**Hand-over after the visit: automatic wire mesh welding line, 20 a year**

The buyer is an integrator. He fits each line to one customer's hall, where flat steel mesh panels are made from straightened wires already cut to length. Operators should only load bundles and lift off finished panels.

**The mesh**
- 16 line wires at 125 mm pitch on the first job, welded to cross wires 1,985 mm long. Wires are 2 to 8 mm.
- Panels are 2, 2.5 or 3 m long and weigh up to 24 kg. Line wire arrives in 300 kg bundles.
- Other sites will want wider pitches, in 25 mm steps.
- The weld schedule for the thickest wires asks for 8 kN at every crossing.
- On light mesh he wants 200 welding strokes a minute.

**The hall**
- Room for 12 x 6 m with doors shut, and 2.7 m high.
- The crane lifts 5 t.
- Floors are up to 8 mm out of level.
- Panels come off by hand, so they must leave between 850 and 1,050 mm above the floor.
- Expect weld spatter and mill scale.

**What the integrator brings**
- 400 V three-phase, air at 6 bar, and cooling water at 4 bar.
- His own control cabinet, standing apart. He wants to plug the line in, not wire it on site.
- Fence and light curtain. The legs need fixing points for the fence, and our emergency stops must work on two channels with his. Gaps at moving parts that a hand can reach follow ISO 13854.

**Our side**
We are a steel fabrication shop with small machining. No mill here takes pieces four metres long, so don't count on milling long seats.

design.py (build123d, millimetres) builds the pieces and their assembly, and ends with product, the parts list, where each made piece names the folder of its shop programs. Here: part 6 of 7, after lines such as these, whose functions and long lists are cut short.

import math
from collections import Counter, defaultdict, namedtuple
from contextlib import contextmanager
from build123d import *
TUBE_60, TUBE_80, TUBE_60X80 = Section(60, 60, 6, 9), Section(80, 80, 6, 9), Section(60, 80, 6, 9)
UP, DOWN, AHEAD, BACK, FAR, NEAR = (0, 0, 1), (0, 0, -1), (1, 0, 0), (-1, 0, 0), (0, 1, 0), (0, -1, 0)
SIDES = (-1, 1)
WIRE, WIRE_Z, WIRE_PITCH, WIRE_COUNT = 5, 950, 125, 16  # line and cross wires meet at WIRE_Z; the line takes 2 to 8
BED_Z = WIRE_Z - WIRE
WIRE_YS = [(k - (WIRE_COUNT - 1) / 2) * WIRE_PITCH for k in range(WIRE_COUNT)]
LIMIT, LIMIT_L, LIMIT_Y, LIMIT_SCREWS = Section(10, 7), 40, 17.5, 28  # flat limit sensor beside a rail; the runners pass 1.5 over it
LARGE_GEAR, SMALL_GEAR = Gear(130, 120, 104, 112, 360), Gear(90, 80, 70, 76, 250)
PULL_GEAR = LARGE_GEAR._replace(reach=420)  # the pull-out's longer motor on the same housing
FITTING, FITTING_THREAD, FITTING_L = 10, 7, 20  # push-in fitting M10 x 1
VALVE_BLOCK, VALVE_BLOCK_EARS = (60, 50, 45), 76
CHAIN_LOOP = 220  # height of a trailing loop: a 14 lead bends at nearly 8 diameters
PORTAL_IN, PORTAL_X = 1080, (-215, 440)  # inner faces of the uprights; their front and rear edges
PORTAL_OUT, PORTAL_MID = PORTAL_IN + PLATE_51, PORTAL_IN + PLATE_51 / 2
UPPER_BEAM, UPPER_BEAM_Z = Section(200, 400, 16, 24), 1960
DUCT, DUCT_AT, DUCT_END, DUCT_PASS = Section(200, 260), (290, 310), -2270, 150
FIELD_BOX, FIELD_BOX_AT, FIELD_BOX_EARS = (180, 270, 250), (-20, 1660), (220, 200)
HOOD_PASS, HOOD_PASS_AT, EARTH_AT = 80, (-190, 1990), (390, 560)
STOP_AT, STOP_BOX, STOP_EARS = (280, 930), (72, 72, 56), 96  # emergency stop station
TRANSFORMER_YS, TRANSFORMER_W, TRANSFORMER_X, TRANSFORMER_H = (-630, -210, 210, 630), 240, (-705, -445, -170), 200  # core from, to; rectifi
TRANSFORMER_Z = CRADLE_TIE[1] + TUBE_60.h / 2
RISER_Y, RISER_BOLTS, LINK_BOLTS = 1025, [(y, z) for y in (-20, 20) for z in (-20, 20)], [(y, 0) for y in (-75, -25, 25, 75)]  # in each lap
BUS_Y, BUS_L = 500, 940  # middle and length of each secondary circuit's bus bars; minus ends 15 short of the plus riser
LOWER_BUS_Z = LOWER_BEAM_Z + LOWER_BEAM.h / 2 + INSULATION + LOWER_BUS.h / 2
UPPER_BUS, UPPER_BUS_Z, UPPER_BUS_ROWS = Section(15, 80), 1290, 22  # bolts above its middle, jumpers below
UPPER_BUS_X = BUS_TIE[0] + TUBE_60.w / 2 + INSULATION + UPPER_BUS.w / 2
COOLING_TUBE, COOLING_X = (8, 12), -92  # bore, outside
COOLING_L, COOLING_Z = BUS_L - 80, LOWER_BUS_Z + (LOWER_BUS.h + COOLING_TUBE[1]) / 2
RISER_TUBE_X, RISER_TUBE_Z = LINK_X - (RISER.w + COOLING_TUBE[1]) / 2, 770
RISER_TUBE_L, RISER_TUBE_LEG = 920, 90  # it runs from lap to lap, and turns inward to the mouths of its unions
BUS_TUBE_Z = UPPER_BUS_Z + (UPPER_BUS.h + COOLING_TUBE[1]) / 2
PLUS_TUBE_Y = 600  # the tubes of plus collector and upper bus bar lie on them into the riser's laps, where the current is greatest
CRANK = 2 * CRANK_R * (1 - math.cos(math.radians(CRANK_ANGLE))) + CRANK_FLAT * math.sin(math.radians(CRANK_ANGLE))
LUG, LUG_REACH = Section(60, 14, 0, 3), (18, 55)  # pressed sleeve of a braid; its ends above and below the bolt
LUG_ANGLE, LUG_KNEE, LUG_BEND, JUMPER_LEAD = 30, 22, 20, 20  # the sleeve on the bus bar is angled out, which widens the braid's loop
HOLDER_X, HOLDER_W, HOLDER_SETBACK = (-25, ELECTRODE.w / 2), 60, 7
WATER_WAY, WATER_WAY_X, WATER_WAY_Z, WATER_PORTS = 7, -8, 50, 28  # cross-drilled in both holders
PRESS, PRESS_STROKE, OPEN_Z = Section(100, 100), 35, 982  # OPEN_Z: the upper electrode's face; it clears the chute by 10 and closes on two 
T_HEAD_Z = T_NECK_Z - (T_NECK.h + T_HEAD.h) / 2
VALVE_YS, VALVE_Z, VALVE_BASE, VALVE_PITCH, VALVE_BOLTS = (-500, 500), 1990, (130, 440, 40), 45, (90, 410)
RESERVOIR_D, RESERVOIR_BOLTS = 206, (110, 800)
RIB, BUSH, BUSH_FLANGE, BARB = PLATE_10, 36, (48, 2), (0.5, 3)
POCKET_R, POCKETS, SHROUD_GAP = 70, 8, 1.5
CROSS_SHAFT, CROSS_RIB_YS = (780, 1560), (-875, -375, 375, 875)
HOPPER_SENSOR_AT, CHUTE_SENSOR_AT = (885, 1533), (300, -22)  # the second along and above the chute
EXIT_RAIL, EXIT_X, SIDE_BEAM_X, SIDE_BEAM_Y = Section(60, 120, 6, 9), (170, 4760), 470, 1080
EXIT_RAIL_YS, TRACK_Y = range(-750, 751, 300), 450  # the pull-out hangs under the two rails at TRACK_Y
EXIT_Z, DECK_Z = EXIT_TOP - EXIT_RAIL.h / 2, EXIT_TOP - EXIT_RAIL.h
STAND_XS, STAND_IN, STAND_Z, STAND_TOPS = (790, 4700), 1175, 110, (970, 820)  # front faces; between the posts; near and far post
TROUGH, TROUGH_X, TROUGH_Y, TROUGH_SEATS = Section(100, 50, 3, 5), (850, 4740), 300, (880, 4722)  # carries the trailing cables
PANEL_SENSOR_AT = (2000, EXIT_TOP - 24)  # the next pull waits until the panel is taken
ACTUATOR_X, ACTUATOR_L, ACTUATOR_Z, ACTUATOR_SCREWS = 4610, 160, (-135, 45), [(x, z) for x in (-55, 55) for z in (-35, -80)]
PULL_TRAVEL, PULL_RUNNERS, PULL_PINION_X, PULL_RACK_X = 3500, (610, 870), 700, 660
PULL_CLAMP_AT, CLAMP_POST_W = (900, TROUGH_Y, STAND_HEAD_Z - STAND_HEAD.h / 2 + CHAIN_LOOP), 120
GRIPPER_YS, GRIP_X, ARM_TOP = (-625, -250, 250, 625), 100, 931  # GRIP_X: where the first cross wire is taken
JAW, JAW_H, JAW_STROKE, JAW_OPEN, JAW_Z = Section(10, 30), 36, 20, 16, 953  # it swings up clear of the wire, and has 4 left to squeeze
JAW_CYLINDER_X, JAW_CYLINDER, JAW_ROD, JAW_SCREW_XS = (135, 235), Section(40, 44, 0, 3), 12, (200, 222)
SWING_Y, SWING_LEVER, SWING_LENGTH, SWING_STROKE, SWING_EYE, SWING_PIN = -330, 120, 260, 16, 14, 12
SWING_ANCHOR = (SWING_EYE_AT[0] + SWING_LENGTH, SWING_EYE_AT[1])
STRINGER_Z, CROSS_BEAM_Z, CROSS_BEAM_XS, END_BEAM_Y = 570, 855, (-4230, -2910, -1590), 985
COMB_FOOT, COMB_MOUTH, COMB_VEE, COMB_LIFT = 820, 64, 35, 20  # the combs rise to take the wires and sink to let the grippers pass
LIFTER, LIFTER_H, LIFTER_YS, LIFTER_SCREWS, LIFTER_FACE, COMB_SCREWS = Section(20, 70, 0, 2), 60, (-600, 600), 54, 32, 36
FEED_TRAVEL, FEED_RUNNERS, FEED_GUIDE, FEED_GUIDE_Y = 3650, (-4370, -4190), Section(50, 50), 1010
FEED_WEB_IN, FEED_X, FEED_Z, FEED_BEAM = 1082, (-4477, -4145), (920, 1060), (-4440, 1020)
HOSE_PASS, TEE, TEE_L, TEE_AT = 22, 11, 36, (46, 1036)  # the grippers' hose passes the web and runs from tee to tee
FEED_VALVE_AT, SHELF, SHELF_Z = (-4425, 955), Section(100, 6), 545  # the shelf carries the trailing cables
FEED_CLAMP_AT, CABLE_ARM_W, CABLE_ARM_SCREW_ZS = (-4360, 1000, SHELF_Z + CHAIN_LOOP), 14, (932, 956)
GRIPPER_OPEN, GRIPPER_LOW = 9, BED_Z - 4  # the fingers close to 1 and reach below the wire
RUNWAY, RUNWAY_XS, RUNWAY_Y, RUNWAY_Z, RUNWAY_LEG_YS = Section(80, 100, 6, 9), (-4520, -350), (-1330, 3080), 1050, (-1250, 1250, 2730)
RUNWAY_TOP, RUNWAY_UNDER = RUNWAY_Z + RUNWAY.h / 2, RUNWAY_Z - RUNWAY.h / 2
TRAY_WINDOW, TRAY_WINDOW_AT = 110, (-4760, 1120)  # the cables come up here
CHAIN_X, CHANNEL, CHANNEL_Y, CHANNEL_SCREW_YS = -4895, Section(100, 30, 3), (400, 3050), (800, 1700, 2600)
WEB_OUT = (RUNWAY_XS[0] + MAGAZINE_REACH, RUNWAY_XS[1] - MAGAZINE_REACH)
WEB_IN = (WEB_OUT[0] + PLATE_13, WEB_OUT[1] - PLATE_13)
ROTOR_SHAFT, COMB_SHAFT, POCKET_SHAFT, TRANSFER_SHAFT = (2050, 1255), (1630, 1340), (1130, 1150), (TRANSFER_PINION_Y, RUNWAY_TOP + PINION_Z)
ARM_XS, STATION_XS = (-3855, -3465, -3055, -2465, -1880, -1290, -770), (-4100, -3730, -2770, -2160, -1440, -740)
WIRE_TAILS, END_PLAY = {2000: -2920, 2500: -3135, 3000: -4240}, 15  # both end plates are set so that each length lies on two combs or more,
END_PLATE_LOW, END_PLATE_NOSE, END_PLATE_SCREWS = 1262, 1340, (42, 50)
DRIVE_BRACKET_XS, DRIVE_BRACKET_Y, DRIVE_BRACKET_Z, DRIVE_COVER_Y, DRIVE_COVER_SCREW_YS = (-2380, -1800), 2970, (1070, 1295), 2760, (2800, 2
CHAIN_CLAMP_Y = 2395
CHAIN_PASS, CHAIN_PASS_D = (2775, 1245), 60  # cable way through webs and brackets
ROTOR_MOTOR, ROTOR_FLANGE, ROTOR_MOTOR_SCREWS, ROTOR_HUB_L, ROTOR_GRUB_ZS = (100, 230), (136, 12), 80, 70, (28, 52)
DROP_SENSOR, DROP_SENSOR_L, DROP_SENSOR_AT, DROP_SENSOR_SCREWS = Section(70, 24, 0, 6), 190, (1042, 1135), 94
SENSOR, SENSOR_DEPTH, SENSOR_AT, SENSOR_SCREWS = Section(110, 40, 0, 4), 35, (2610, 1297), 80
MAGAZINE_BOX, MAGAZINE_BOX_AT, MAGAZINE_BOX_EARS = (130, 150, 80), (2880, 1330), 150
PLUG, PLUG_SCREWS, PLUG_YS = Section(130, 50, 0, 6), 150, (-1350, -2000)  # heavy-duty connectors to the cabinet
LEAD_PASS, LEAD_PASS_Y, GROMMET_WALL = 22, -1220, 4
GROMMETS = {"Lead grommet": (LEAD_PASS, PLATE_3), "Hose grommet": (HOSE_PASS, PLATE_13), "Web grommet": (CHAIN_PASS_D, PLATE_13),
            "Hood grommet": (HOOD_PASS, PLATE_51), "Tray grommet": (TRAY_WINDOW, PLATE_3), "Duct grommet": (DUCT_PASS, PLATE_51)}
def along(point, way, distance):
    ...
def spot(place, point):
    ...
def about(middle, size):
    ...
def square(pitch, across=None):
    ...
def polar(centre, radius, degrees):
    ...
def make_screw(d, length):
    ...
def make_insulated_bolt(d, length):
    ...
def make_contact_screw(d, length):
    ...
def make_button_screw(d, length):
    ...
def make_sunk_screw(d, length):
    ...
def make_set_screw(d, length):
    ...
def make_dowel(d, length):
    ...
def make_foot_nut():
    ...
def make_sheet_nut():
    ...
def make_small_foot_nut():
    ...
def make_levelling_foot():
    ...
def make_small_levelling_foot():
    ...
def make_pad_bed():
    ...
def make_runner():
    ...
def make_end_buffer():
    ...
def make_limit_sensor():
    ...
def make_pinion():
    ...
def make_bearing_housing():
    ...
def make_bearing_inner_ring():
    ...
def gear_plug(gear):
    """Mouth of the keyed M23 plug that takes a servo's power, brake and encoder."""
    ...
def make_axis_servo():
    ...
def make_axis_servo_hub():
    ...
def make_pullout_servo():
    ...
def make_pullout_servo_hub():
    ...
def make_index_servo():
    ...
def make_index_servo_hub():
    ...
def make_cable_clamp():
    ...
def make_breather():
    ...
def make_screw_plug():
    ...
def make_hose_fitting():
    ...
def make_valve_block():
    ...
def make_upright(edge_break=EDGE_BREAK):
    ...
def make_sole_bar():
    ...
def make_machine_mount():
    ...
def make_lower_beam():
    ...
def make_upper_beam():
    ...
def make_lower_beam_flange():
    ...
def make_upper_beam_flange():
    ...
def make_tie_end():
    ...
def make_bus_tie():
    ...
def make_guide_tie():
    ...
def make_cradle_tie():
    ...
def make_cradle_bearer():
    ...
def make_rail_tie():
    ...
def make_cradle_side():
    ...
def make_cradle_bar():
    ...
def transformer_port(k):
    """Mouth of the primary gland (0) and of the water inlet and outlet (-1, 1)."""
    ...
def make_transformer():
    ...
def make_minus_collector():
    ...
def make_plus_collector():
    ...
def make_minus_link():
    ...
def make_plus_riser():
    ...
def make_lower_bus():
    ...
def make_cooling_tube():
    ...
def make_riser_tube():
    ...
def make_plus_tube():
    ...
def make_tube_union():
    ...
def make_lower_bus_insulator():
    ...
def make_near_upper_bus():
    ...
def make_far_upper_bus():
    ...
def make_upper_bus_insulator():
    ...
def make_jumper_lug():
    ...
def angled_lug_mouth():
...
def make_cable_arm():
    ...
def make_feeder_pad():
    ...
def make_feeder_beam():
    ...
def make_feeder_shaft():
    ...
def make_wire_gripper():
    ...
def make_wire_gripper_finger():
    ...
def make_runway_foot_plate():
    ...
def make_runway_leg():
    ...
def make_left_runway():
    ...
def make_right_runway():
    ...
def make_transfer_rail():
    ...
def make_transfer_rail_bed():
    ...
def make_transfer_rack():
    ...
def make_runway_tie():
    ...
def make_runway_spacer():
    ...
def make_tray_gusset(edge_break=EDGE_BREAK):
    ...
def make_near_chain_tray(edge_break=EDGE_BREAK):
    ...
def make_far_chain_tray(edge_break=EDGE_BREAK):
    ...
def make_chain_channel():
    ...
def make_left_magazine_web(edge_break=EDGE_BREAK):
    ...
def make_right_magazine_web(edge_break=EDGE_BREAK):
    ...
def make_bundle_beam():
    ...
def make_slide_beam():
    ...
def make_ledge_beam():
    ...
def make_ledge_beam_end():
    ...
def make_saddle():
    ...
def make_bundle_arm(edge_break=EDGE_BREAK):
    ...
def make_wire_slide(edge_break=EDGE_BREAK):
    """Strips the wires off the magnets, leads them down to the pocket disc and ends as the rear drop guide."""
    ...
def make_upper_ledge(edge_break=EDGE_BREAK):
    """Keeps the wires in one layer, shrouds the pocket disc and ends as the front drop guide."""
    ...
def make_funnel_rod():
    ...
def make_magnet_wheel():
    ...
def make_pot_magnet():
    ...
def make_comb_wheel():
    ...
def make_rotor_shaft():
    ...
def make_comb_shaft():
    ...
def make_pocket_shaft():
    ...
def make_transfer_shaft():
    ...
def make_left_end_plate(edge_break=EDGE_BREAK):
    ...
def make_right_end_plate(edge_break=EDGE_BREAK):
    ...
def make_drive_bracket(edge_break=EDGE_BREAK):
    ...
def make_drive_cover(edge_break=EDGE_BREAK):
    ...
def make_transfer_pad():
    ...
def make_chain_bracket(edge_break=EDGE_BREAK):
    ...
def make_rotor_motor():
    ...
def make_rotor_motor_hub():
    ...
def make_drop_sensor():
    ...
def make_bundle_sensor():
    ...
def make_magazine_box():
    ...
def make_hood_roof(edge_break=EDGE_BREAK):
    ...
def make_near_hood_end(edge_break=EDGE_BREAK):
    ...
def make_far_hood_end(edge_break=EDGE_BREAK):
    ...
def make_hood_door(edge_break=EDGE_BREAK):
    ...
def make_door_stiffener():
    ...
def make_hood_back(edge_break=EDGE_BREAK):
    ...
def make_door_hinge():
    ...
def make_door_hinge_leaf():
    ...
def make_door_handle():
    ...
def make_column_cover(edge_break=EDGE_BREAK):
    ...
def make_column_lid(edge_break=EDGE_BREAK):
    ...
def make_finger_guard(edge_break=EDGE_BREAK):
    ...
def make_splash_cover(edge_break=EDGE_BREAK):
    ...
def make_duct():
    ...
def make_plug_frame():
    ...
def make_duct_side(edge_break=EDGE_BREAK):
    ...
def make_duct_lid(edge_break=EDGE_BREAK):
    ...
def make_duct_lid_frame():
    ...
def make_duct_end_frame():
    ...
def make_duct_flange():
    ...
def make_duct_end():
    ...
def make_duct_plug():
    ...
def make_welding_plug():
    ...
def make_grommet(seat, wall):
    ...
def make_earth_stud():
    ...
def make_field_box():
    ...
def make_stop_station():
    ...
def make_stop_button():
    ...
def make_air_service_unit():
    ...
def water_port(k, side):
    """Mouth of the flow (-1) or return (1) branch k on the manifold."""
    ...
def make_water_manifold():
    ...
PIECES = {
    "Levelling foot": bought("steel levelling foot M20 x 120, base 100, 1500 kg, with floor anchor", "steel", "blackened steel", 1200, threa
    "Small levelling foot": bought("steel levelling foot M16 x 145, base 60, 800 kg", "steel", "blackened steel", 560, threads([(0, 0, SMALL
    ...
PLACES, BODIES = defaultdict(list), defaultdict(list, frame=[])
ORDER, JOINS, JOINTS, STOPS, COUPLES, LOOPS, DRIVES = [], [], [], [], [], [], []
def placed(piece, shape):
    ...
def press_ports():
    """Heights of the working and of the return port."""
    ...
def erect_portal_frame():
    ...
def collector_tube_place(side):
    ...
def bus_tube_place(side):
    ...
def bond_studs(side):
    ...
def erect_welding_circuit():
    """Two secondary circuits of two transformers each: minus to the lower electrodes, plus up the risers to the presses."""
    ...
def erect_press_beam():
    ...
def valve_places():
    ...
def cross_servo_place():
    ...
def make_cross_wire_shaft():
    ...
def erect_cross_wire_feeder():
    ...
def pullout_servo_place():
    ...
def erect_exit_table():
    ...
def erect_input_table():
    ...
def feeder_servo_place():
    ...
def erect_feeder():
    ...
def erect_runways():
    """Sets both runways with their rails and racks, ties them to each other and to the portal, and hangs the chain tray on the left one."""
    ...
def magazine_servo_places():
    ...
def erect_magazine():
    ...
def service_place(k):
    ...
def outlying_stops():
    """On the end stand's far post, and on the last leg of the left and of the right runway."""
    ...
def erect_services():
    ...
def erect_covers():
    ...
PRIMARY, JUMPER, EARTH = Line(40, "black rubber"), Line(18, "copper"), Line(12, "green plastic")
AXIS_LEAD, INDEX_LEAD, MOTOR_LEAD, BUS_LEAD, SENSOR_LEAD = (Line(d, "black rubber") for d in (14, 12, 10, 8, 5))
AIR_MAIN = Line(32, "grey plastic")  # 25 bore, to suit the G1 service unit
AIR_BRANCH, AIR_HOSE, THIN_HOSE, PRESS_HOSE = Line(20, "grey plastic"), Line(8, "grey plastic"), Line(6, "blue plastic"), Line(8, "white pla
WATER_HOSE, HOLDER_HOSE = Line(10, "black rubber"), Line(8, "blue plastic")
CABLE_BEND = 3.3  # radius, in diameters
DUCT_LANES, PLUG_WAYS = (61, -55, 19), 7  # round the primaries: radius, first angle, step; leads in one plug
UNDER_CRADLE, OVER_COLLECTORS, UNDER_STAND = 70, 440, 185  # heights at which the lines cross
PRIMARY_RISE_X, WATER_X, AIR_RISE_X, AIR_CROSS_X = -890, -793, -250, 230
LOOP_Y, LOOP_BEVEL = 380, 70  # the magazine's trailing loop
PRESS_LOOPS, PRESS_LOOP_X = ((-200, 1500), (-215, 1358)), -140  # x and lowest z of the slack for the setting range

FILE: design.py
WATER_LOOP_X, WATER_LOOP_Z, WATER_LOOP_W, WATER_TURN_Y = -85, 1380, 53, -860
WATER_BEND = 36  # room that a water hose takes for a quarter turn
WATER_LOOP_KNEE = 36  # over the ports: the hoses pass beside the braid, and close in below it
CABLES = []


def cable(line, *legs, bend=CABLE_BEND):
    """Each leg is a body and the corners that the cable rounds on it; between two legs it hangs free."""
    through = []
    for body, *corners in legs:
        points = [Vector(corner) for corner in corners]
        ways = [(b - a).normalized() for a, b in zip(points, points[1:])]
        stations = [(points[0], ways[0])]
        for point, a, b in zip(points[1:], ways, ways[1:]):
            reach = bend * line.d * math.tan(math.radians(a.get_angle(b)) / 2)
            stations += [(point - a * reach, a), (point + b * reach, b)]
        stations.append((points[-1], ways[-1]))
        gaps = [(b[0] - a[0]).length for a, b in zip(stations, stations[1:])] + [line.d]
        through += [[body, tuple(point), tuple(way)] for (point, way), gap in zip(stations, gaps) if gap > 2]
    CABLES.append({"d": line.d, "finish": line.finish, "through": through})


def walk(start, *moves):
    """Corners from a start; each move names the coordinates that change."""
    corners = [tuple(start)]
    for move in moves:
        corners.append(tuple(move.get(axis, was) for axis, was in zip("xyz", corners[-1])))
    return corners


def to(point):
    return dict(zip("xyz", point))


def from_plug(lane, y, *moves):
    """From the power plug (lanes 0 to 6) or the signal plug through the duct into the portal, as far as y."""
    x, z = polar(DUCT_AT, DUCT_LANES[0], DUCT_LANES[1] + lane * DUCT_LANES[2])
    start = (DUCT_AT[0] - DUCT.w / 2 + 15, PLUG_YS[lane // PLUG_WAYS] + 15 * (lane % PLUG_WAYS - 3), DUCT_AT[1])
    return "frame", *walk(start, dict(x=x, z=z), dict(y=y), *moves)


def from_air_unit(lane, y, *moves):
    """Over the collectors and under the lower beam to the exit side, as far as y."""
    return "frame", *walk(spot(service_place(0), (190, -7 - AIR_HOSE.d * lane, 5)), dict(x=AIR_RISE_X), dict(z=OVER_COLLECTORS), dict(x=AIR_CROSS_X + 10 * lane), dict(y=y), *moves)

def from_far_box(side, lane, *moves):
    """Out of the far field box, toward the input (-1) or the exit (1)."""
    return "frame", *walk((FIELD_BOX_AT[0] + side * FIELD_BOX[0] / 2, PORTAL_OUT + 30 + 15 * lane, 1600), dict(x=side * 190), *moves)


def trailing_loop(x, z, way):
    """The half turn of a cable chain, from its lower run at x and z."""
    side = CHAIN_LOOP * math.tan(math.pi / 8)
    low, high = about(z + CHAIN_LOOP / 2, side)
    return dict(x=x + way * side / 2), dict(x=x + way * CHAIN_LOOP / 2, z=low), dict(z=high), dict(x=x + way * side / 2, z=z + CHAIN_LOOP), dict(x=x)


def jumper(ram, y):
    """The braid hangs in one round loop between its sleeves; it bends on 3.7 times its thickness or more through the whole stroke."""
    bolt_z, (drop, out), holder_x = UPPER_BUS_Z - UPPER_BUS_ROWS, angled_lug_mouth(), HOLDER_X[0] - LUG.h / 2
    mouth, slope, angle = (UPPER_BUS_X - UPPER_BUS.w / 2 - out, bolt_z - drop), 270 - LUG_ANGLE, math.radians(LUG_ANGLE)
    radius = (holder_x - polar(mouth, JUMPER_LEAD, slope)[0]) / (1 + math.cos(angle))
    x, low = polar(mouth, JUMPER_LEAD + radius * math.tan(math.pi / 4 + angle / 2), slope)
    loop = walk((mouth[0], y, mouth[1]), dict(x=x, z=low), dict(x=holder_x - radius), dict(x=holder_x), dict(z=bolt_z - LUG_REACH[1]))
    cable(JUMPER, ("frame", *loop[:3]), (ram, *loop[2:]), bend=radius / JUMPER.d)


def wire_portal():
    plug_y = DUCT_END + 40
    for y, (u, v) in zip(TRANSFORMER_YS, square(PRIMARY.d + 2)):
        gland = spot(Pos(0, y, TRANSFORMER_Z), transformer_port(0))
        cable(PRIMARY, ("frame", *walk((DUCT_AT[0] + v, plug_y, DUCT_AT[1] + u), dict(y=y), dict(x=0, z=UNDER_CRADLE), dict(x=PRIMARY_RISE_X), dict(z=gland[2]), to(gland))))
    cable(EARTH, ("frame", *walk((DUCT_AT[0], plug_y, DUCT_AT[1] + 40), dict(y=-980), dict(x=EARTH_AT[0], z=EARTH_AT[1]), dict(y=25 - PORTAL_IN))))
    for s in SIDES:
        start, end = (spot(stud, (0, 0, 25)) for stud in bond_studs(s))
        cable(EARTH, ("frame", *walk(start, dict(x=end[0]), to(end))))
    for k, y in enumerate(WIRE_YS):
        jumper(f"press {k + 1}", y)  # past 150 of setting its lug moves to another hole of the bus bar
        place = valve_places()[2 * k // WIRE_COUNT]
        for side, z, (x, low) in zip(SIDES, press_ports(), PRESS_LOOPS):
            port, fitting = spot(place, valve_port(k % (WIRE_COUNT // 2), side)), (-PRESS.w / 2 - FITTING_L, y, z)
            cable(PRESS_HOSE, ("frame", port, along(port, DOWN, 10)), (f"setting {k + 1}", *walk((x, y, T_HEAD_Z), dict(z=low), dict(x=PRESS_LOOP_X), dict(z=z), to(fitting))))
    tank_z = UPPER_BEAM_Z + UPPER_BEAM.h / 2 + RESERVOIR_D / 2 + 5
    cable(AIR_MAIN, ("frame", *walk(spot(service_place(0), (190, -59, 33)), dict(x=-243), dict(x=-197, z=329), dict(x=-125, y=-955, z=401), dict(x=0),
                                    dict(x=200, y=20 - PORTAL_IN), dict(z=tank_z), dict(x=0, y=-700), dict(y=40 - RESERVOIR_BOLTS[1] / 2))))
    box_low, box_high = about(FIELD_BOX_AT[1], FIELD_BOX[1])
    for s, y in zip(SIDES, VALVE_YS):
        valve_x, wall = -(UPPER_BEAM.w + VALVE_BASE[2]) / 2, s * (PORTAL_OUT + 20)
        cable(AIR_BRANCH, ("frame", *walk((-RESERVOIR_D / 2, s * 180, tank_z), dict(x=-200), dict(x=valve_x, z=VALVE_Z), dict(y=y - s * VALVE_BASE[1] / 2))))
        cable(BUS_LEAD, ("frame", *walk((-60, wall + s * 30, box_high), dict(z=1880), dict(x=HOOD_PASS_AT[0], z=VALVE_Z), dict(y=s * 1000), dict(x=valve_x, y=s * 850), dict(y=y + s * VALVE_BASE[1] / 2))))
        cable(BUS_LEAD, ("frame", *walk((STOP_AT[0], wall, STOP_AT[1] + STOP_BOX[1] / 2), dict(z=FIELD_BOX_AT[1]), dict(x=FIELD_BOX_AT[0] + FIELD_BOX[0] / 2))))
    cable(BUS_LEAD, ("frame", *walk(from_plug(13, 0)[1], dict(x=DUCT_AT[0] - 50), dict(y=LEAD_PASS_Y), dict(x=20), dict(z=box_low))))
    cable(BUS_LEAD, from_plug(12, -LEAD_PASS_Y, dict(x=20), dict(z=box_low)))
    for k, socket in enumerate(((190, -20, 40), (190, -26, -40))):
        end = spot(service_place(k), socket)
        cable(SENSOR_LEAD, ("frame", *walk((-40 - 10 * k, LEAD_PASS_Y, box_low), dict(z=end[2] + 35), dict(x=-268), dict(y=end[1]), dict(z=end[2]), to(end))))


def branch(k, side, turn, *moves):
    return "frame", *walk(spot(service_place(1), water_port(k, side)), dict(y=WATER_TURN_Y + 12 * turn), *moves)


def holder_loop(k, side):
    """Half of a standing loop, from its crown down into the upper holder k."""
    y, z = WIRE_YS[k], OPEN_Z + WATER_WAY_Z
    return walk((WATER_LOOP_X, y + side * WIRE_PITCH / 2, WATER_LOOP_Z), dict(y=y + side * (WIRE_PITCH - WATER_LOOP_W) / 2), dict(z=z + WATER_LOOP_KNEE),
                dict(y=y + side * WATER_PORTS / 2, z=z), dict(x=HOLDER_X[0] - FITTING_L))


def from_elbow(place):
    """The mouth of the union on a plus tube's elbow, and the first corner of its hose."""
    return [spot(place, (RISER_TUBE_LEG + run, 0, RISER_TUBE_L / 2)) for run in (0, WATER_BEND)]


def pipe_water():
    """Six branches: two through a pair of transformers each, then the lower bus bars, the plus collectors with risers and upper bus bars, the upper and the lower holders."""
    for k, pair in enumerate((TRANSFORMER_YS[:2], TRANSFORMER_YS[2:])):
        outer, inner = ([spot(Pos(0, y, TRANSFORMER_Z), transformer_port(way * s)) for y, s in zip(pair, SIDES)] for way in (1, -1))
        cable(WATER_HOSE, ("frame", *walk(inner[0], dict(x=WATER_X), dict(y=inner[1][1]), to(inner[1]))))
        for s, port in zip(SIDES, outer):
            lane = (WATER_HOSE.d + 1) * (2 * k + 1 + (s > 0))
            cable(WATER_HOSE, branch(k, s, 0, dict(z=300 - lane), dict(x=WATER_X - lane), dict(y=port[1], z=port[2]), to(port)))
    (inner, outer), (foot, head) = about(BUS_Y, COOLING_L), about(RISER_TUBE_Z, RISER_TUBE_L)
    plus_inner, leg = PLUS_TUBE_Y - COOLING_L / 2, RISER_Y - RISER_TUBE_LEG
    bus_z, upper_z, port_x, port_z = COOLING_Z + CRANK, BUS_TUBE_Z + CRANK, HOLDER_X[0] - FITTING_L, BED_Z - WATER_WAY_Z
    for s, k in zip(SIDES, (0, WIRE_COUNT - 1)):
        cable(WATER_HOSE, branch(2, s, 2, dict(x=6 * s - 240), dict(z=COOLING_Z), dict(y=s * (outer + 36)), dict(x=-150), dict(x=COOLING_X, z=bus_z), dict(y=s * outer)))
        inside, inlet = s * (leg - WATER_BEND), spot(collector_tube_place(s), (CRANK, 0, -COOLING_L / 2))
        (low_mouth, low_turn), (high_mouth, high_turn) = from_elbow(collector_tube_place(s)), from_elbow(bus_tube_place(s))
        cable(WATER_HOSE, branch(3, s, 1, dict(x=6 * s - 42), dict(z=inlet[2]), dict(y=s * (plus_inner - WATER_BEND)), dict(x=inlet[0]), to(inlet)))
        cable(WATER_HOSE, ("frame", *walk(low_mouth, to(low_turn), dict(y=inside), dict(z=foot), dict(x=RISER_TUBE_X), dict(y=s * leg))))
        cable(WATER_HOSE, ("frame", *walk((RISER_TUBE_X, s * leg, head), dict(y=inside), dict(x=RISER_TUBE_X + WATER_BEND, z=head - 2 * WATER_BEND), dict(y=high_turn[1]),
                                          dict(x=UPPER_BUS_X + 2 * WATER_BEND, z=upper_z), dict(z=high_turn[2]), to(high_turn), to(high_mouth))))
        cable(HOLDER_HOSE, branch(5, s, 3, dict(z=740), dict(x=6 * s - 280, z=COOLING_Z), dict(y=WIRE_YS[k] + s * WATER_PORTS / 2), dict(x=-150), dict(x=-95, z=port_z), dict(x=port_x)))
        loop = holder_loop(k, s)
        supply = branch(4, s, 0, dict(z=LOWER_BUS_Z), dict(x=-262, y=s * 880), dict(x=-142), dict(z=1000), dict(x=WATER_LOOP_X, y=loop[0][1] + s * WATER_LOOP_W / 2), dict(z=WATER_LOOP_Z), to(loop[0]))
        cable(HOLDER_HOSE, supply, (f"press {k + 1}", *loop))
    for x, y, z in ((COOLING_X, inner, bus_z), (UPPER_BUS_X, plus_inner, upper_z)):
        cable(WATER_HOSE, ("frame", (x, -y, z), (x, y, z)))
    for k in range(1, WIRE_COUNT):
        cable(HOLDER_HOSE, (f"press {k}", *holder_loop(k - 1, 1)[::-1]), (f"press {k + 1}", *holder_loop(k, -1)))
        cable(HOLDER_HOSE, ("frame", *walk((port_x, WIRE_YS[k - 1] + WATER_PORTS / 2, port_z), dict(x=WATER_LOOP_X), dict(y=WIRE_YS[k] - WATER_PORTS / 2), dict(x=port_x))))


def wire_exit_table():
    plug = spot(cross_servo_place(), gear_plug(SMALL_GEAR))
    cable(INDEX_LEAD, from_plug(6, -1020, dict(x=330, y=12 - PORTAL_IN, z=700), dict(z=1220), dict(x=490), dict(x=640, y=plug[1]), dict(x=plug[0] + 50), dict(z=plug[2]), to(plug)))
    name, valves, plug = "pull-out", pullout_valve_place(), spot(pullout_servo_place(), gear_plug(PULL_GEAR))
    clamp_x, _, upper = along(PULL_CLAMP_AT, UP, 8)
    shelf = upper - CHAIN_LOOP

    def onto_trough(y):
        return dict(z=UNDER_STAND), dict(x=980), dict(z=shelf + 30), dict(x=1300, y=y, z=shelf), *trailing_loop(clamp_x + PULL_TRAVEL / 2 + 30, shelf, 1)

    y = TROUGH_Y - 25
    cable(AXIS_LEAD, from_plug(3, y - 100, *onto_trough(y)),
          (name, *walk((clamp_x + 20, y, upper), dict(x=830), dict(y=95, z=775), dict(z=plug[2] + 52), dict(x=plug[0], y=plug[1]), to(plug))))
    for line, source, lane, y, u in ((BUS_LEAD, from_plug, 7, TROUGH_Y, 12), (AIR_HOSE, from_air_unit, 0, TROUGH_Y + 20, -2)):
        port = spot(valves, (15, u, VALVE_BLOCK[2]))
        cable(line, source(lane, y - 100, *onto_trough(y)), (name, *walk((clamp_x + 20, y, upper), dict(x=port[0]), dict(y=port[1], z=790), to(port))))
    for k, y in enumerate((SWING_Y, *GRIPPER_YS)):  # twin hoses
        port, beside = spot(valves, (10 * k - 20, VALVE_BLOCK[1] / 2, 18)), y + (20 if k else 34)
        lead = (name, *walk(port, dict(x=418 - 7 * k), dict(y=beside), dict(x=470 - 10 * (k > 0)), dict(z=760)))
        if k:
            cable(THIN_HOSE, lead, ("gripper swing", *walk((460, beside, 870), dict(z=ARM_TOP + 6), dict(x=320), dict(x=270, y=y, z=JAW_Z), dict(x=JAW_CYLINDER_X[1]))))
        else:
            cable(THIN_HOSE, lead, ("swing cylinder", *walk((570, beside, SWING_ANCHOR[1] - 30), dict(x=SWING_ANCHOR[0] - 170))))
    for k, s in enumerate(SIDES):
        y = s * (SIDE_BEAM_Y - EXIT_RAIL.w / 2 - 8)
        for line, source, lane, z in ((AIR_HOSE, from_air_unit, 1 + k, DECK_Z + 6), (BUS_LEAD, from_plug, 8 + k, DECK_Z + 16)):
            cable(line, source(lane, s * 860, dict(x=480, y=y, z=700), dict(z=z), dict(x=ACTUATOR_X - ACTUATOR_L / 2)))


def wire_sensors_and_stops():
    y, (x, z) = CROSS_RIB_YS[-1] + (RIB + SENSOR_DEPTH) / 2, (HOPPER_SENSOR_AT[0], HOPPER_SENSOR_AT[1] - SENSOR.w / 2)
    cable(SENSOR_LEAD, from_far_box(1, 0, dict(z=z - 30), dict(x=x + 8), dict(y=y), dict(z=z)))
    run, height = CHUTE_SENSOR_AT[0] + SENSOR.w / 2, CHUTE_SENSOR_AT[1]
    under = [on_chute(run, height), on_chute(run + 30, height), on_chute(run + 90, -45), (480, 1320), (590, 1305), (690, 1305), (735, z - 30), (x - 8, z - 30), (x - 8, z)]
    cable(SENSOR_LEAD, ("frame", *((u, y, v) for u, v in under)))
    cable(SENSOR_LEAD, from_far_box(1, 2, dict(z=790), dict(x=520), dict(y=EXIT_RAIL_YS[-1] + EXIT_RAIL.w / 2 + 6), dict(z=PANEL_SENSOR_AT[1]), dict(x=PANEL_SENSOR_AT[0] - SENSOR.w / 2)))
    end, left, right = (spot(place, (0, s * STOP_BOX[1] / 2, 20)) for place, s in zip(outlying_stops(), (-1, 1, 1)))
    cable(BUS_LEAD, from_far_box(1, 1, dict(z=DECK_Z + 12), dict(x=380), dict(x=520, y=SIDE_BEAM_Y + 36), dict(x=STAND_XS[1] - 10), dict(z=end[2]), dict(y=end[1]), to(end)))
    cable(BUS_LEAD, from_far_box(-1, 0, dict(z=RUNWAY_UNDER), dict(x=right[0] + 30), dict(y=right[1]), dict(z=right[2]), to(right)))
    cable(BUS_LEAD, from_far_box(-1, 1, dict(z=SHELF_Z - 16), dict(x=-270), dict(y=1000), dict(x=left[0] + 30), dict(y=RUNWAY_LEG_YS[1] + 30), dict(z=RUNWAY_UNDER),
                                 dict(y=left[1]), dict(z=left[2]), to(left)))


def onto_flank(sensor, way, guide):
    """Corners from one end of a limit sensor over the edge of its guide."""
    flank, middle = guide.w / 2 + 3 - LIMIT_Y, LIMIT.h / 2
    return [spot(sensor, (way * (LIMIT_L / 2 + run), y, z)) for run, y, z in ((0, 0, middle), (10, 0, middle), (35, flank, middle), (65, flank, -12))]


def wire_limit_sensors():
    """For pull-out, feeder and transfer: a lead from the far field box to the first sensor, and one along the guide to the second."""
    guides, firsts, seconds = (EXIT_RAIL, FEED_GUIDE, RUNWAY), PLACES["Limit sensor"][::2], PLACES["Limit sensor"][1::2]
    pullout, feeder, transfer = (onto_flank(sensor, -1, guide)[::-1] for sensor, guide in zip(firsts, guides))
    cable(SENSOR_LEAD, from_far_box(1, 3, dict(z=797), dict(x=460), dict(y=1000), dict(x=425, y=700), dict(y=pullout[0][1]), dict(z=pullout[0][2]), *map(to, pullout)))
    cable(SENSOR_LEAD, from_far_box(-1, 3, dict(z=feeder[0][2]), dict(x=-280), dict(y=feeder[0][1]), *map(to, feeder)))
    x, y, z = transfer[0]
    cable(SENSOR_LEAD, from_far_box(-1, 4, dict(z=RUNWAY_Z), dict(x=x), dict(y=y + 30), dict(z=z), *map(to, transfer)))
    for first, second, guide in zip(firsts, seconds, guides):
        cable(SENSOR_LEAD, ("frame", *onto_flank(first, 1, guide), *onto_flank(second, -1, guide)[::-1]))


def along_shelf(y, z, x):
    """From the portal's far corner over the collectors to the shelf of the input table, as far as x."""
    return y, dict(x=100, z=z - 100), dict(x=-340), dict(x=-450, z=z), dict(x=x)


def wire_feeder():
    name, valves, plug = "feeder", feeder_valve_place(), spot(feeder_servo_place(), gear_plug(LARGE_GEAR))
    x, _, upper = along(FEED_CLAMP_AT, UP, 8)
    shelf = upper - CHAIN_LOOP

    def trail(line, source, lane, y, *moves):
        fixed = source(lane, *along_shelf(y, shelf, -600), dict(x=-900, y=y + 20), *trailing_loop(x - 40, shelf, -1))
        cable(line, fixed, (name, *walk((x - 20, y + 20, upper), *moves)))

    trail(AXIS_LEAD, from_plug, 1, 975, dict(x=x + 60), dict(y=1045, z=plug[2]), dict(x=x - 50), dict(y=plug[1]), to(plug))
    for line, source, lane, y, u in ((BUS_LEAD, from_plug, 10, 960, -5), (AIR_HOSE, from_air_unit, 3, 948, 10)):
        port = spot(valves, (u, -VALVE_BLOCK[1] / 2, 22))
        trail(line, source, lane, y, dict(x=x + 90 + u), dict(y=1060 + u, z=720), dict(x=port[0]), dict(y=port[1], z=800), to(port))
    port, (x, z) = spot(valves, (-15, VALVE_BLOCK[1] / 2, 25)), gripper_hose()
    cable(THIN_HOSE, (name, *walk(port, dict(z=z), dict(x=x), dict(y=WIRE_YS[-1] + TEE_L / 2))))
    for a, b in zip(WIRE_YS, WIRE_YS[1:]):
        cable(THIN_HOSE, (name, (x, a + TEE_L / 2, z), (x, b - TEE_L / 2, z)))


def wire_combs():
    """Air and fieldbus run from valve to valve along the far stringer."""
    def port(x, u, depth):
        return spot(comb_valve_place(x), (u, VALVE_BLOCK[1] / 2, depth))

    air, bus = (port(CROSS_BEAM_XS[-1], u, 12) for u in (12, 24))
    cable(AIR_HOSE, from_air_unit(4, *along_shelf(air[1], SHELF_Z + 8, air[0]), to(air)))
    cable(BUS_LEAD, from_far_box(-1, 2, dict(z=STRINGER_Z + 20), dict(x=-285), dict(y=bus[1]), dict(x=bus[0]), to(bus)))
    for a, b in zip(CROSS_BEAM_XS[1:], CROSS_BEAM_XS):
        for line, u in ((AIR_HOSE, 12), (BUS_LEAD, 24)):
            cable(line, ("frame", *walk(port(a, u, 28), dict(z=STRINGER_Z), dict(x=port(b, u, 12)[0]), to(port(b, u, 12)))))
    for x in CROSS_BEAM_XS:
        for y, u, low in zip(LIFTER_YS, (-8, -20), (792, 800)):
            cable(THIN_HOSE, ("frame", *walk(port(x, u, 20), dict(z=low), dict(x=x + (TUBE_60X80.w + LIFTER.w) / 2), dict(y=y), dict(z=CROSS_BEAM_Z - LIFTER_H / 2))))


def wire_magazine():
    """Five leads lie side by side in the channel and loop up to the bracket."""
    name, (pass_y, pass_z), box_x = "cross transfer", CHAIN_PASS, WEB_OUT[0] - MAGAZINE_BOX[2] / 2
    box_y, window_y, bed = MAGAZINE_BOX_AT[0] - MAGAZINE_BOX[0] / 2, TRAY_WINDOW_AT[1], RUNWAY_UNDER + 17
    loop = dict(y=LOOP_Y + LOOP_BEVEL), dict(y=LOOP_Y, z=bed + LOOP_BEVEL), dict(z=pass_z - LOOP_BEVEL), dict(y=LOOP_Y + LOOP_BEVEL, z=pass_z), dict(y=LOOP_Y + 2 * LOOP_BEVEL)
    transfer, comb, pocket = (spot(place, gear_plug(gear)) for place, gear in zip(magazine_servo_places().values(), (LARGE_GEAR, SMALL_GEAR, SMALL_GEAR)))

    def through_web(lane, x):
        return dict(x=-4640 - 16 * lane), dict(y=pass_y + 15 * lane), dict(x=x)

    ends = [(MOTOR_LEAD, 2, dict(x=WEB_OUT[0] - 127), dict(y=ROTOR_SHAFT[0] + ROTOR_MOTOR[0] / 2 + 25)),
            (BUS_LEAD, 11, dict(x=box_x), dict(y=2600), dict(y=2720, z=1290), dict(y=box_y)),
            (AXIS_LEAD, 0, *through_web(-1, transfer[0]), dict(y=transfer[1], z=transfer[2] + 55), to(transfer)),
            (INDEX_LEAD, 4, *through_web(0, pocket[0]), dict(z=pocket[2] + 85), dict(y=pocket[1] + 43), dict(z=pocket[2]), to(pocket)),
            (INDEX_LEAD, 5, *through_web(1, comb[0] + 15), dict(z=comb[2] + 45), dict(x=comb[0], y=comb[1]), to(comb))]
    for k, (line, lane, *moves) in enumerate(ends):
        aside = 16 * (2 - k)
        supply = from_plug(lane, *along_shelf(975 - 15 * (k % 3), SHELF_Z - 16 - 15 * (k // 3), TRAY_WINDOW_AT[0] + aside), dict(y=window_y, z=850), dict(z=RUNWAY_UNDER + 70),
                           dict(x=CHAIN_X + aside, y=window_y - 220), dict(y=window_y - 370, z=bed), *loop)
        cable(line, supply, (name, *walk((CHAIN_X + aside, 2340, pass_z), dict(y=CHAIN_CLAMP_Y + 85 - aside), *moves)))
    rear, front = SENSOR_AT[0] + SENSOR.w / 2, DROP_SENSOR_AT[0] - DROP_SENSOR.h / 2
    cable(SENSOR_LEAD, (name, *walk((box_x + 15, box_y, pass_z + 20), dict(y=pass_y), dict(x=WEB_IN[0] + 30), dict(x=WEB_IN[0] + 90, z=pass_z + 10), dict(x=ARM_XS[0] - 35),
                                    dict(y=rear + 30, z=SENSOR_AT[1]), dict(y=rear))))
    for a, b in zip(ARM_XS, ARM_XS[1:]):
        over = any(a < x < b for x in DRIVE_BRACKET_XS)  # the other leads dip under the end plates' places
        across = [dict(x=b - 35)] if over else [dict(z=END_PLATE_LOW - 12), dict(x=b - 35), dict(z=SENSOR_AT[1])]
        cable(SENSOR_LEAD, (name, *walk((a - 18, rear, SENSOR_AT[1]), dict(y=rear + 40), *across, dict(y=rear))))
    cable(SENSOR_LEAD, (name, *walk((box_x - 10, box_y, 1390), dict(y=1200), dict(y=front - 25, z=DROP_SENSOR_AT[1]), dict(x=STATION_XS[0] - 170), dict(y=front))))
    for a, b in zip(STATION_XS, STATION_XS[1:]):
        cable(SENSOR_LEAD, (name, *walk((a - 30, front, DROP_SENSOR_AT[1]), dict(y=front - 25), dict(x=b - 170), dict(y=front))))


def erect_cables():
    wire_portal()
    pipe_water()
    wire_exit_table()
    wire_sensors_and_stops()
    wire_limit_sensors()
    wire_feeder()
    wire_combs()
    wire_magazine()


def every(name, count, value):
    return {f"{name} {k + 1}": value for k in range(count)}


def working_cycle():
    """The magazine lays the line wires; the feeder brings them under the presses and hands the first cross wire to the grippers, which pull the panel out."""
    index, cross_pitch, overhang, jaws = 360 / POCKETS, 200, 25, len(GRIPPER_YS)
    heel = FEED_BEAM[0] + TUBE_60.w / 2 + 8
    length, combs = max(WIRE_TAILS), len(CROSS_BEAM_XS)
    first_weld = overhang - length - heel
    closed, opened = (every("press", WIRE_COUNT, stroke) for stroke in (OPEN_Z - WIRE_Z - WIRE, 0))
    moves = [(0.1, every("comb lift", combs, COMB_LIFT)),
             (1.2, {"cross transfer": 2000, "magnet rotor": 360, "comb shaft": 900, "line wire separator": WIRE_COUNT * index, "swing stroke": SWING_STROKE}),
             (0.7, {"cross transfer": 0, "feeder": WIRE_TAILS[length] - heel}),
             (0.1, every("feeder gripper", WIRE_COUNT, GRIPPER_OPEN - WIRE)),
             (0.1, every("comb lift", combs, 0)),
             (0.6, {"feeder": first_weld, "cross wire separator": index}),
             (0.2, closed),
             (0.2, opened),
             (0.2, {"feeder": first_weld + GRIP_X}),
             (0.2, {"swing stroke": 0}),
             (0.15, {**every("exit jaw", jaws, JAW_OPEN), **every("feeder gripper", WIRE_COUNT, 0)}),
             (0.2, {"pull-out": cross_pitch - GRIP_X, "cross wire separator": 2 * index}),
             (0.2, closed),
             (0.2, opened),
             (1.2, {"pull-out": PULL_TRAVEL, "feeder": 0}),
             (0.15, every("exit jaw", jaws, 0)),
             (0.5, {"swing stroke": SWING_STROKE, "near edge rail": 90, "far edge rail": 90})]
    return [{"move": move, "seconds": seconds} for seconds, move in moves]


if __name__ == "__main__":
    erect_portal_frame()
    erect_welding_circuit()
    erect_exit_table()
    erect_press_beam()
    erect_cross_wire_feeder()
    erect_services()
    erect_input_table()
    erect_feeder()
    erect_runways()
    erect_magazine()
    erect_covers()
    erect_cables()
    assembly = Compound(children=[
        *placed("Levelling foot", make_levelling_foot()),  # Levelling foot
        *placed("Small levelling foot", make_small_levelling_foot()),  # Small levelling foot
        *placed("Sheet nut", make_sheet_nut()),  # Sheet nut
        *placed("Foot nut", make_foot_nut()),  # Foot nut
        *placed("Small foot nut", make_small_foot_nut()),  # Small foot nut
        *placed("End buffer", make_end_buffer()),  # End buffer
        *placed("Limit sensor", make_limit_sensor()),  # Limit sensor
        *placed("Pad bed", make_pad_bed()),  # Pad bed
        *placed("Bearing housing", make_bearing_housing()),  # Bearing housing
        *placed("Bearing inner ring", make_bearing_inner_ring()),  # Bearing inner ring
        *placed("Axis servo", make_axis_servo()),  # Axis servo
        *placed("Axis servo hub", make_axis_servo_hub()),  # Axis servo hub
        *placed("Pullout servo", make_pullout_servo()),  # Pullout servo
        *placed("Pullout servo hub", make_pullout_servo_hub()),  # Pullout servo hub
        *placed("Index servo", make_index_servo()),  # Index servo
        *placed("Index servo hub", make_index_servo_hub()),  # Index servo hub
        *placed("Valve block", make_valve_block()),  # Valve block
        *placed("Cable clamp", make_cable_clamp()),  # Cable clamp
        *placed("Breather", make_breather()),  # Breather
        *placed("Screw plug", make_screw_plug()),  # Screw plug
        *placed("Hose fitting", make_hose_fitting()),  # Hose fitting
        *placed("Upright", make_upright()),  # Upright
        *placed("Sole bar", make_sole_bar()),  # Sole bar
        *placed("Machine mount", make_machine_mount()),  # Machine mount
        *placed("Lower beam", make_lower_beam()),  # Lower beam
        *placed("Upper beam", make_upper_beam()),  # Upper beam
        *placed("Lower beam flange", make_lower_beam_flange()),  # Lower beam flange
        *placed("Upper beam flange", make_upper_beam_flange()),  # Upper beam flange
        *placed("Tie end", make_tie_end()),  # Tie end
        *placed("Bus tie", make_bus_tie()),  # Bus tie
        *placed("Guide tie", make_guide_tie()),  # Guide tie
        *placed("Cradle tie", make_cradle_tie()),  # Cradle tie
        *placed("Rail tie", make_rail_tie()),  # Rail tie
        *placed("Cradle bearer", make_cradle_bearer()),  # Cradle bearer
        *placed("Cradle side", make_cradle_side()),  # Cradle side
        *placed("Cradle bar", make_cradle_bar()),  # Cradle bar
        *placed("Transformer", make_transformer()),  # Transformer
        *placed("Minus collector", make_minus_collector()),  # Minus collector
        *placed("Plus collector", make_plus_collector()),  # Plus collector
        *placed("Minus link", make_minus_link()),  # Minus link
        *placed("Plus riser", make_plus_riser()),  # Plus riser
        *placed("Lower bus", make_lower_bus()),  # Lower bus
        *placed("Cooling tube", make_cooling_tube()),  # Cooling tube
        *placed("Riser tube", make_riser_tube()),  # Riser tube
        *placed("Plus tube", make_plus_tube()),  # Plus tube
        *placed("Tube union", make_tube_union()),  # Tube union
        *placed("Near upper bus", make_near_upper_bus()),  # Near upper bus
        *placed("Far upper bus", make_far_upper_bus()),  # Far upper bus
        *placed("Lower bus insulator", make_lower_bus_insulator()),  # Lower bus insulator
        *placed("Upper bus insulator", make_upper_bus_insulator()),  # Upper bus insulator
        *placed("Holder insulator", make_holder_insulator()),  # Holder insulator
        *placed("Jumper lug", make_jumper_lug()),  # Jumper lug
        *placed("Angled jumper lug", make_angled_jumper_lug()),  # Angled jumper lug
        *placed("Electrode", make_electrode()),  # Electrode
        *placed("Upper holder", make_upper_holder()),  # Upper holder
        *placed("Lower holder", make_lower_holder()),  # Lower holder
        *placed("Wire guide", make_wire_guide()),  # Wire guide
        *placed("Stop finger", make_stop_finger()),  # Stop finger
        *placed("Finger insulator", make_finger_insulator()),  # Finger insulator
        *placed("Magnet", make_magnet()),  # Magnet
        *placed("Press rail", make_press_rail()),  # Press rail
        *placed("Press rail neck", make_press_rail_neck()),  # Press rail neck
        *placed("Press cap", make_press_cap()),  # Press cap
        *placed("Press stage", make_press_stage()),  # Press stage
        *placed("Ram guide", make_ram_guide()),  # Ram guide
        *placed("Stem piston", make_stem_piston()),  # Stem piston
        *placed("Ram piston", make_ram_piston()),  # Ram piston
        *placed("Ram", make_ram()),  # Ram
        *placed("Ram yoke", make_ram_yoke()),  # Ram yoke
        *placed("Tie bolt", make_tie_bolt()),  # Tie bolt
        *placed("Ram bush", make_ram_bush()),  # Ram bush
        *placed("Ram scraper", make_ram_scraper()),  # Ram scraper
        *placed("Rod seal", make_rod_seal()),  # Rod seal
        *placed("Piston seal", make_piston_seal()),  # Piston seal
        *placed("Guide band", make_guide_band()),  # Guide band
        *placed("Stage seal", make_stage_seal()),  # Stage seal
        *placed("Clamping lever", make_clamping_lever()),  # Clamping lever
        *placed("Valve terminal", make_valve_terminal()),  # Valve terminal
        *placed("Air reservoir", make_air_reservoir()),  # Air reservoir
        *placed("Wheel hub", make_wheel_hub()),  # Wheel hub
        *placed("Shaft bush", make_shaft_bush()),  # Shaft bush
        *placed("Pocket disc", make_pocket_disc()),  # Pocket disc
        *placed("Feeder cheek", make_feeder_cheek()),  # Feeder cheek
        *placed("Cross feeder tube", make_cross_feeder_tube()),  # Cross feeder tube
        *placed("Chute rib", make_chute_rib()),  # Chute rib
        *placed("Chute ledge", make_chute_ledge()),  # Chute ledge
        *placed("Tip bar", make_tip_bar()),  # Tip bar
        *placed("Tip holder", make_tip_holder()),  # Tip holder
        *placed("Chute tip", make_chute_tip()),  # Chute tip

        *placed("Chute side plate", make_chute_side_plate()),  # Chute side plate
        *placed("Chute spacer", make_chute_spacer()),  # Chute spacer
        *placed("Servo guard", make_servo_guard()),  # Servo guard
        *placed("Near post", make_near_post()),  # Near post
        *placed("Far post", make_far_post()),  # Far post
        *placed("Post cap", make_post_cap()),  # Post cap
        *placed("Post cover", make_post_cover()),  # Post cover
        *placed("First post cover", make_first_post_cover()),  # First post cover
        *placed("Round cover", make_round_cover()),  # Round cover
        *placed("Gland plate", make_gland_plate()),  # Gland plate
        *placed("Post head plate", make_post_head_plate()),  # Post head plate
        *placed("Hand hole cover", make_hand_hole_cover()),  # Hand hole cover
        *placed("Stand head", make_stand_head()),  # Stand head
        *placed("Stand tie", make_stand_tie()),  # Stand tie
        *placed("Stand panel", make_stand_panel()),  # Stand panel
        *placed("First stand panel", make_first_stand_panel()),  # First stand panel
        *placed("Short bearer", make_short_bearer()),  # Short bearer
        *placed("End bearer", make_end_bearer()),  # End bearer
        *placed("Floor cross bar", make_floor_cross_bar()),  # Floor cross bar
        *placed("Floor side bar", make_floor_side_bar()),  # Floor side bar
        *placed("Cable trough", make_cable_trough()),  # Cable trough
        *placed("Exit rail", make_exit_rail()),  # Exit rail
        *placed("Track rail", make_track_rail()),  # Track rail
        *placed("Side beam", make_side_beam()),  # Side beam
        *placed("End rail", make_end_rail()),  # End rail
        *placed("Edge bearing", make_edge_bearing()),  # Edge bearing
        *placed("Edge shaft", make_edge_shaft()),  # Edge shaft
        *placed("Edge ledge", make_edge_ledge()),  # Edge ledge
        *placed("Rotary actuator", make_rotary_actuator()),  # Rotary actuator
        *placed("Rotary actuator hub", make_rotary_actuator_hub()),  # Rotary actuator hub
        *placed("Pullout rail", make_pullout_rail()),  # Pullout rail
        *placed("Pullout rail bed", make_pullout_rail_bed()),  # Pullout rail bed
        *placed("Pullout runner", make_runner()),  # Pullout runner
        *placed("Pullout rack", make_pullout_rack()),  # Pullout rack
        *placed("Pullout pinion", make_pinion()),  # Pullout pinion
        *placed("Pullout floor", make_pullout_floor()),  # Pullout floor
        *placed("Clamp post", make_clamp_post()),  # Clamp post
        *placed("Pullout web", make_pullout_web()),  # Pullout web
        *placed("Pullout pad", make_pullout_pad()),  # Pullout pad
        *placed("Pullout shaft", make_pullout_shaft()),  # Pullout shaft
        *placed("Cross wire shaft", make_cross_wire_shaft()),  # Cross wire shaft
        *placed("Hook shaft", make_hook_shaft()),  # Hook shaft
        *placed("Gripper arm", make_gripper_arm()),  # Gripper arm
        *placed("Swing lever", make_swing_lever()),  # Swing lever
        *placed("Swing anchor", make_swing_anchor()),  # Swing anchor
        *placed("Gripper hook", make_gripper_hook()),  # Gripper hook
        *placed("Gripper jaw", make_gripper_jaw()),  # Gripper jaw
        *placed("Jaw cylinder", make_jaw_cylinder()),  # Jaw cylinder
        *placed("Jaw cylinder rod", make_jaw_cylinder_rod()),  # Jaw cylinder rod
        *placed("Swing cylinder", make_swing_cylinder()),  # Swing cylinder
        *placed("Swing cylinder rod", make_swing_cylinder_rod()),  # Swing cylinder rod
        *placed("Shoulder screw", make_shoulder_screw()),  # Shoulder screw
        *placed("Table foot plate", make_table_foot_plate()),  # Table foot plate
        *placed("Short table leg", make_short_table_leg()),  # Short table leg
        *placed("Long table leg", make_long_table_leg()),  # Long table leg
        *placed("Table stringer", make_table_stringer()),  # Table stringer
        *placed("Cable shelf", make_cable_shelf()),  # Cable shelf
        *placed("Table post", make_table_post()),  # Table post
        *placed("Table cross beam", make_table_cross_beam()),  # Table cross beam
        *placed("Table end beam", make_table_end_beam()),  # Table end beam
        *placed("Wire comb", make_wire_comb()),  # Wire comb
        *placed("Comb lifter", make_comb_lifter()),  # Comb lifter
        *placed("Comb lifter table", make_comb_lifter_table()),  # Comb lifter table
        *placed("Entry guide", make_wire_guide()),  # Entry guide
        *placed("Entry ramp", make_entry_ramp()),  # Entry ramp
        *placed("Cable arm", make_cable_arm()),  # Cable arm
        *placed("Feeder guide", make_feeder_guide()),  # Feeder guide
        *placed("Feeder rail", make_feeder_rail()),  # Feeder rail
        *placed("Feeder rail bed", make_feeder_rail_bed()),  # Feeder rail bed
        *placed("Feeder runner", make_runner()),  # Feeder runner
        *placed("Feeder rack", make_feeder_rack()),  # Feeder rack
        *placed("Feeder pinion", make_pinion()),  # Feeder pinion
        *placed("Feeder web", make_feeder_web()),  # Feeder web
        *placed("Feeder pad", make_feeder_pad()),  # Feeder pad
        *placed("Feeder beam", make_feeder_beam()),  # Feeder beam
        *placed("Feeder shaft", make_feeder_shaft()),  # Feeder shaft
        *placed("Wire gripper", make_wire_gripper()),  # Wire gripper
        *placed("Wire gripper finger", make_wire_gripper_finger()),  # Wire gripper finger
        *placed("Runway foot plate", make_runway_foot_plate()),  # Runway foot plate
        *placed("Runway leg", make_runway_leg()),  # Runway leg
        *placed("Left runway", make_left_runway()),  # Left runway
        *placed("Right runway", make_right_runway()),  # Right runway
        *placed("Runway tie", make_runway_tie()),  # Runway tie
        *placed("Runway spacer", make_runway_spacer()),  # Runway spacer
        *placed("Tray gusset", make_tray_gusset()),  # Tray gusset
        *placed("Near chain tray", make_near_chain_tray()),  # Near chain tray
        *placed("Far chain tray", make_far_chain_tray()),  # Far chain tray
        *placed("Chain channel", make_chain_channel()),  # Chain channel
        *placed("Transfer rail", make_transfer_rail()),  # Transfer rail
        *placed("Transfer rail bed", make_transfer_rail_bed()),  # Transfer rail bed
        *placed("Transfer runner", make_runner()),  # Transfer runner
        *placed("Transfer rack", make_transfer_rack()),  # Transfer rack
        *placed("Transfer pinion", make_pinion()),  # Transfer pinion
        *placed("Left magazine web", make_left_magazine_web()),  # Left magazine web
        *placed("Right magazine web", make_right_magazine_web()),  # Right magazine web
        *placed("Bundle beam", make_bundle_beam()),  # Bundle beam
        *placed("Slide beam", make_slide_beam()),  # Slide beam
        *placed("Ledge beam", make_ledge_beam()),  # Ledge beam
        *placed("Ledge beam end", make_ledge_beam_end()),  # Ledge beam end
        *placed("Saddle", make_saddle()),  # Saddle
        *placed("Bundle arm", make_bundle_arm()),  # Bundle arm
        *placed("Wire slide", make_wire_slide()),  # Wire slide
        *placed("Upper ledge", make_upper_ledge()),  # Upper ledge
        *placed("Funnel rod", make_funnel_rod()),  # Funnel rod
        *placed("Magnet wheel", make_magnet_wheel()),  # Magnet wheel
        *placed("Pot magnet", make_pot_magnet()),  # Pot magnet
        *placed("Comb wheel", make_comb_wheel()),  # Comb wheel
        *placed("Rotor shaft", make_rotor_shaft()),  # Rotor shaft
        *placed("Comb shaft", make_comb_shaft()),  # Comb shaft
        *placed("Pocket shaft", make_pocket_shaft()),  # Pocket shaft
        *placed("Transfer shaft", make_transfer_shaft()),  # Transfer shaft
        *placed("Left end plate", make_left_end_plate()),  # Left end plate
        *placed("Right end plate", make_right_end_plate()),  # Right end plate
        *placed("Drive bracket", make_drive_bracket()),  # Drive bracket
        *placed("Drive cover", make_drive_cover()),  # Drive cover
        *placed("Transfer pad", make_transfer_pad()),  # Transfer pad
        *placed("Chain bracket", make_chain_bracket()),  # Chain bracket
        *placed("Rotor motor", make_rotor_motor()),  # Rotor motor
        *placed("Rotor motor hub", make_rotor_motor_hub()),  # Rotor motor hub
        *placed("Drop sensor", make_drop_sensor()),  # Drop sensor
        *placed("Bundle sensor", make_bundle_sensor()),  # Bundle sensor
        *placed("Magazine box", make_magazine_box()),  # Magazine box
        *placed("Hood roof", make_hood_roof()),  # Hood roof
        *placed("Near hood end", make_near_hood_end()),  # Near hood end
        *placed("Far hood end", make_far_hood_end()),  # Far hood end
        *placed("Finger guard", make_finger_guard()),  # Finger guard
        *placed("Hood door", make_hood_door()),  # Hood door
        *placed("Door stiffener", make_door_stiffener()),  # Door stiffener
        *placed("Hood back", make_hood_back()),  # Hood back
        *placed("Door hinge", make_door_hinge()),  # Door hinge
        *placed("Door hinge leaf", make_door_hinge_leaf()),  # Door hinge leaf
        *placed("Door handle", make_door_handle()),  # Door handle
        *placed("Column cover", make_column_cover()),  # Column cover
        *placed("Column lid", make_column_lid()),  # Column lid
        *placed("Splash cover", make_splash_cover()),  # Splash cover
        *placed("Duct", make_duct()),  # Duct
        *placed("Plug frame", make_plug_frame()),  # Plug frame
        *placed("Duct side", make_duct_side()),  # Duct side
        *placed("Duct flange", make_duct_flange()),  # Duct flange
        *placed("Duct end", make_duct_end()),  # Duct end
        *placed("Duct end frame", make_duct_end_frame()),  # Duct end frame
        *placed("Duct lid", make_duct_lid()),  # Duct lid
        *placed("Duct lid frame", make_duct_lid_frame()),  # Duct lid frame
        *placed("Duct plug", make_duct_plug()),  # Duct plug
        *placed("Welding plug", make_welding_plug()),  # Welding plug
        *placed("Lead grommet", make_grommet(*GROMMETS["Lead grommet"])),  # Lead grommet
        *placed("Hose grommet", make_grommet(*GROMMETS["Hose grommet"])),  # Hose grommet
        *placed("Web grommet", make_grommet(*GROMMETS["Web grommet"])),  # Web grommet
        *placed("Hood grommet", make_grommet(*GROMMETS["Hood grommet"])),  # Hood grommet
        *placed("Tray grommet", make_grommet(*GROMMETS["Tray grommet"])),  # Tray grommet
        *placed("Duct grommet", make_grommet(*GROMMETS["Duct grommet"])),  # Duct grommet
        *placed("Earth stud", make_earth_stud()),  # Earth stud
        *placed("Field box", make_field_box()),  # Field box
        *placed("Stop station", make_stop_station()),  # Stop station
        *placed("Stop button", make_stop_button()),  # Stop button
        *placed("Air service unit", make_air_service_unit()),  # Air service unit
        *placed("Water manifold", make_water_manifold()),  # Water manifold
        *placed("Button screw M6x12", make_button_screw(6, 12)),  # Button screw M6x12
        *placed("Button screw M6x16", make_button_screw(6, 16)),  # Button screw M6x16
        *placed("Contact screw M10x30", make_contact_screw(10, 30)),  # Contact screw M10x30
        *placed("Contact screw M10x35", make_contact_screw(10, 35)),  # Contact screw M10x35
        *placed("Contact screw M10x45", make_contact_screw(10, 45)),  # Contact screw M10x45
        *placed("Dowel 10x60", make_dowel(10, 60)),  # Dowel 10x60
        *placed("Dowel 12x100", make_dowel(12, 100)),  # Dowel 12x100
        *placed("Dowel 20x60", make_dowel(20, 60)),  # Dowel 20x60
        *placed("Insulated bolt M5x65", make_insulated_bolt(5, 65)),  # Insulated bolt M5x65
        *placed("Insulated bolt M8x35", make_insulated_bolt(8, 35)),  # Insulated bolt M8x35
        *placed("Insulated bolt M8x40", make_insulated_bolt(8, 40)),  # Insulated bolt M8x40
        *placed("Insulated bolt M10x55", make_insulated_bolt(10, 55)),  # Insulated bolt M10x55
        *placed("Screw M5x12", make_screw(5, 12)),  # Screw M5x12
        *placed("Screw M5x45", make_screw(5, 45)),  # Screw M5x45
        *placed("Screw M6x10", make_screw(6, 10)),  # Screw M6x10
        *placed("Screw M6x16", make_screw(6, 16)),  # Screw M6x16
        *placed("Screw M6x20", make_screw(6, 20)),  # Screw M6x20
        *placed("Screw M6x25", make_screw(6, 25)),  # Screw M6x25
        *placed("Screw M6x30", make_screw(6, 30)),  # Screw M6x30
        *placed("Screw M6x35", make_screw(6, 35)),  # Screw M6x35
        *placed("Screw M6x40", make_screw(6, 40)),  # Screw M6x40
        *placed("Screw M6x50", make_screw(6, 50)),  # Screw M6x50
        *placed("Screw M6x55", make_screw(6, 55)),  # Screw M6x55
        *placed("Screw M6x70", make_screw(6, 70)),  # Screw M6x70
        *placed("Screw M6x80", make_screw(6, 80)),  # Screw M6x80
        *placed("Screw M8x16", make_screw(8, 16)),  # Screw M8x16
        *placed("Screw M8x20", make_screw(8, 20)),  # Screw M8x20
        *placed("Screw M8x25", make_screw(8, 25)),  # Screw M8x25
        *placed("Screw M8x30", make_screw(8, 30)),  # Screw M8x30
        *placed("Screw M8x45", make_screw(8, 45)),  # Screw M8x45
        *placed("Screw M8x55", make_screw(8, 55)),  # Screw M8x55
        *placed("Screw M8x90", make_screw(8, 90)),  # Screw M8x90
        *placed("Screw M8x130", make_screw(8, 130)),  # Screw M8x130
        *placed("Screw M10x25", make_screw(10, 25)),  # Screw M10x25
        *placed("Screw M10x35", make_screw(10, 35)),  # Screw M10x35
        *placed("Screw M12x30", make_screw(12, 30)),  # Screw M12x30
        *placed("Screw M12x120", make_screw(12, 120)),  # Screw M12x120
        *placed("Screw M16x30", make_screw(16, 30)),  # Screw M16x30
        *placed("Screw M16x70", make_screw(16, 70)),  # Screw M16x70
        *placed("Screw M16x80", make_screw(16, 80)),  # Screw M16x80
        *placed("Set screw M6x6", make_set_screw(6, 6)),  # Set screw M6x6
        *placed("Set screw M8x16", make_set_screw(8, 16)),  # Set screw M8x16
        *placed("Sunk screw M3x12", make_sunk_screw(3, 12)),  # Sunk screw M3x12
        *placed("Sunk screw M6x20", make_sunk_screw(6, 20)),  # Sunk screw M6x20
        *placed("Sunk screw M10x60", make_sunk_screw(10, 60)),  # Sunk screw M10x60
    ])
    product = {
        "name": "Automatic wire mesh welding line",
        "yearly": 20,
        "pieces": {name: PIECES[name] for name in PLACES},
        "bodies": BODIES, "joins": JOINS, "joints": JOINTS, "stops": STOPS, "couples": COUPLES, "loops": LOOPS, "drives": DRIVES,
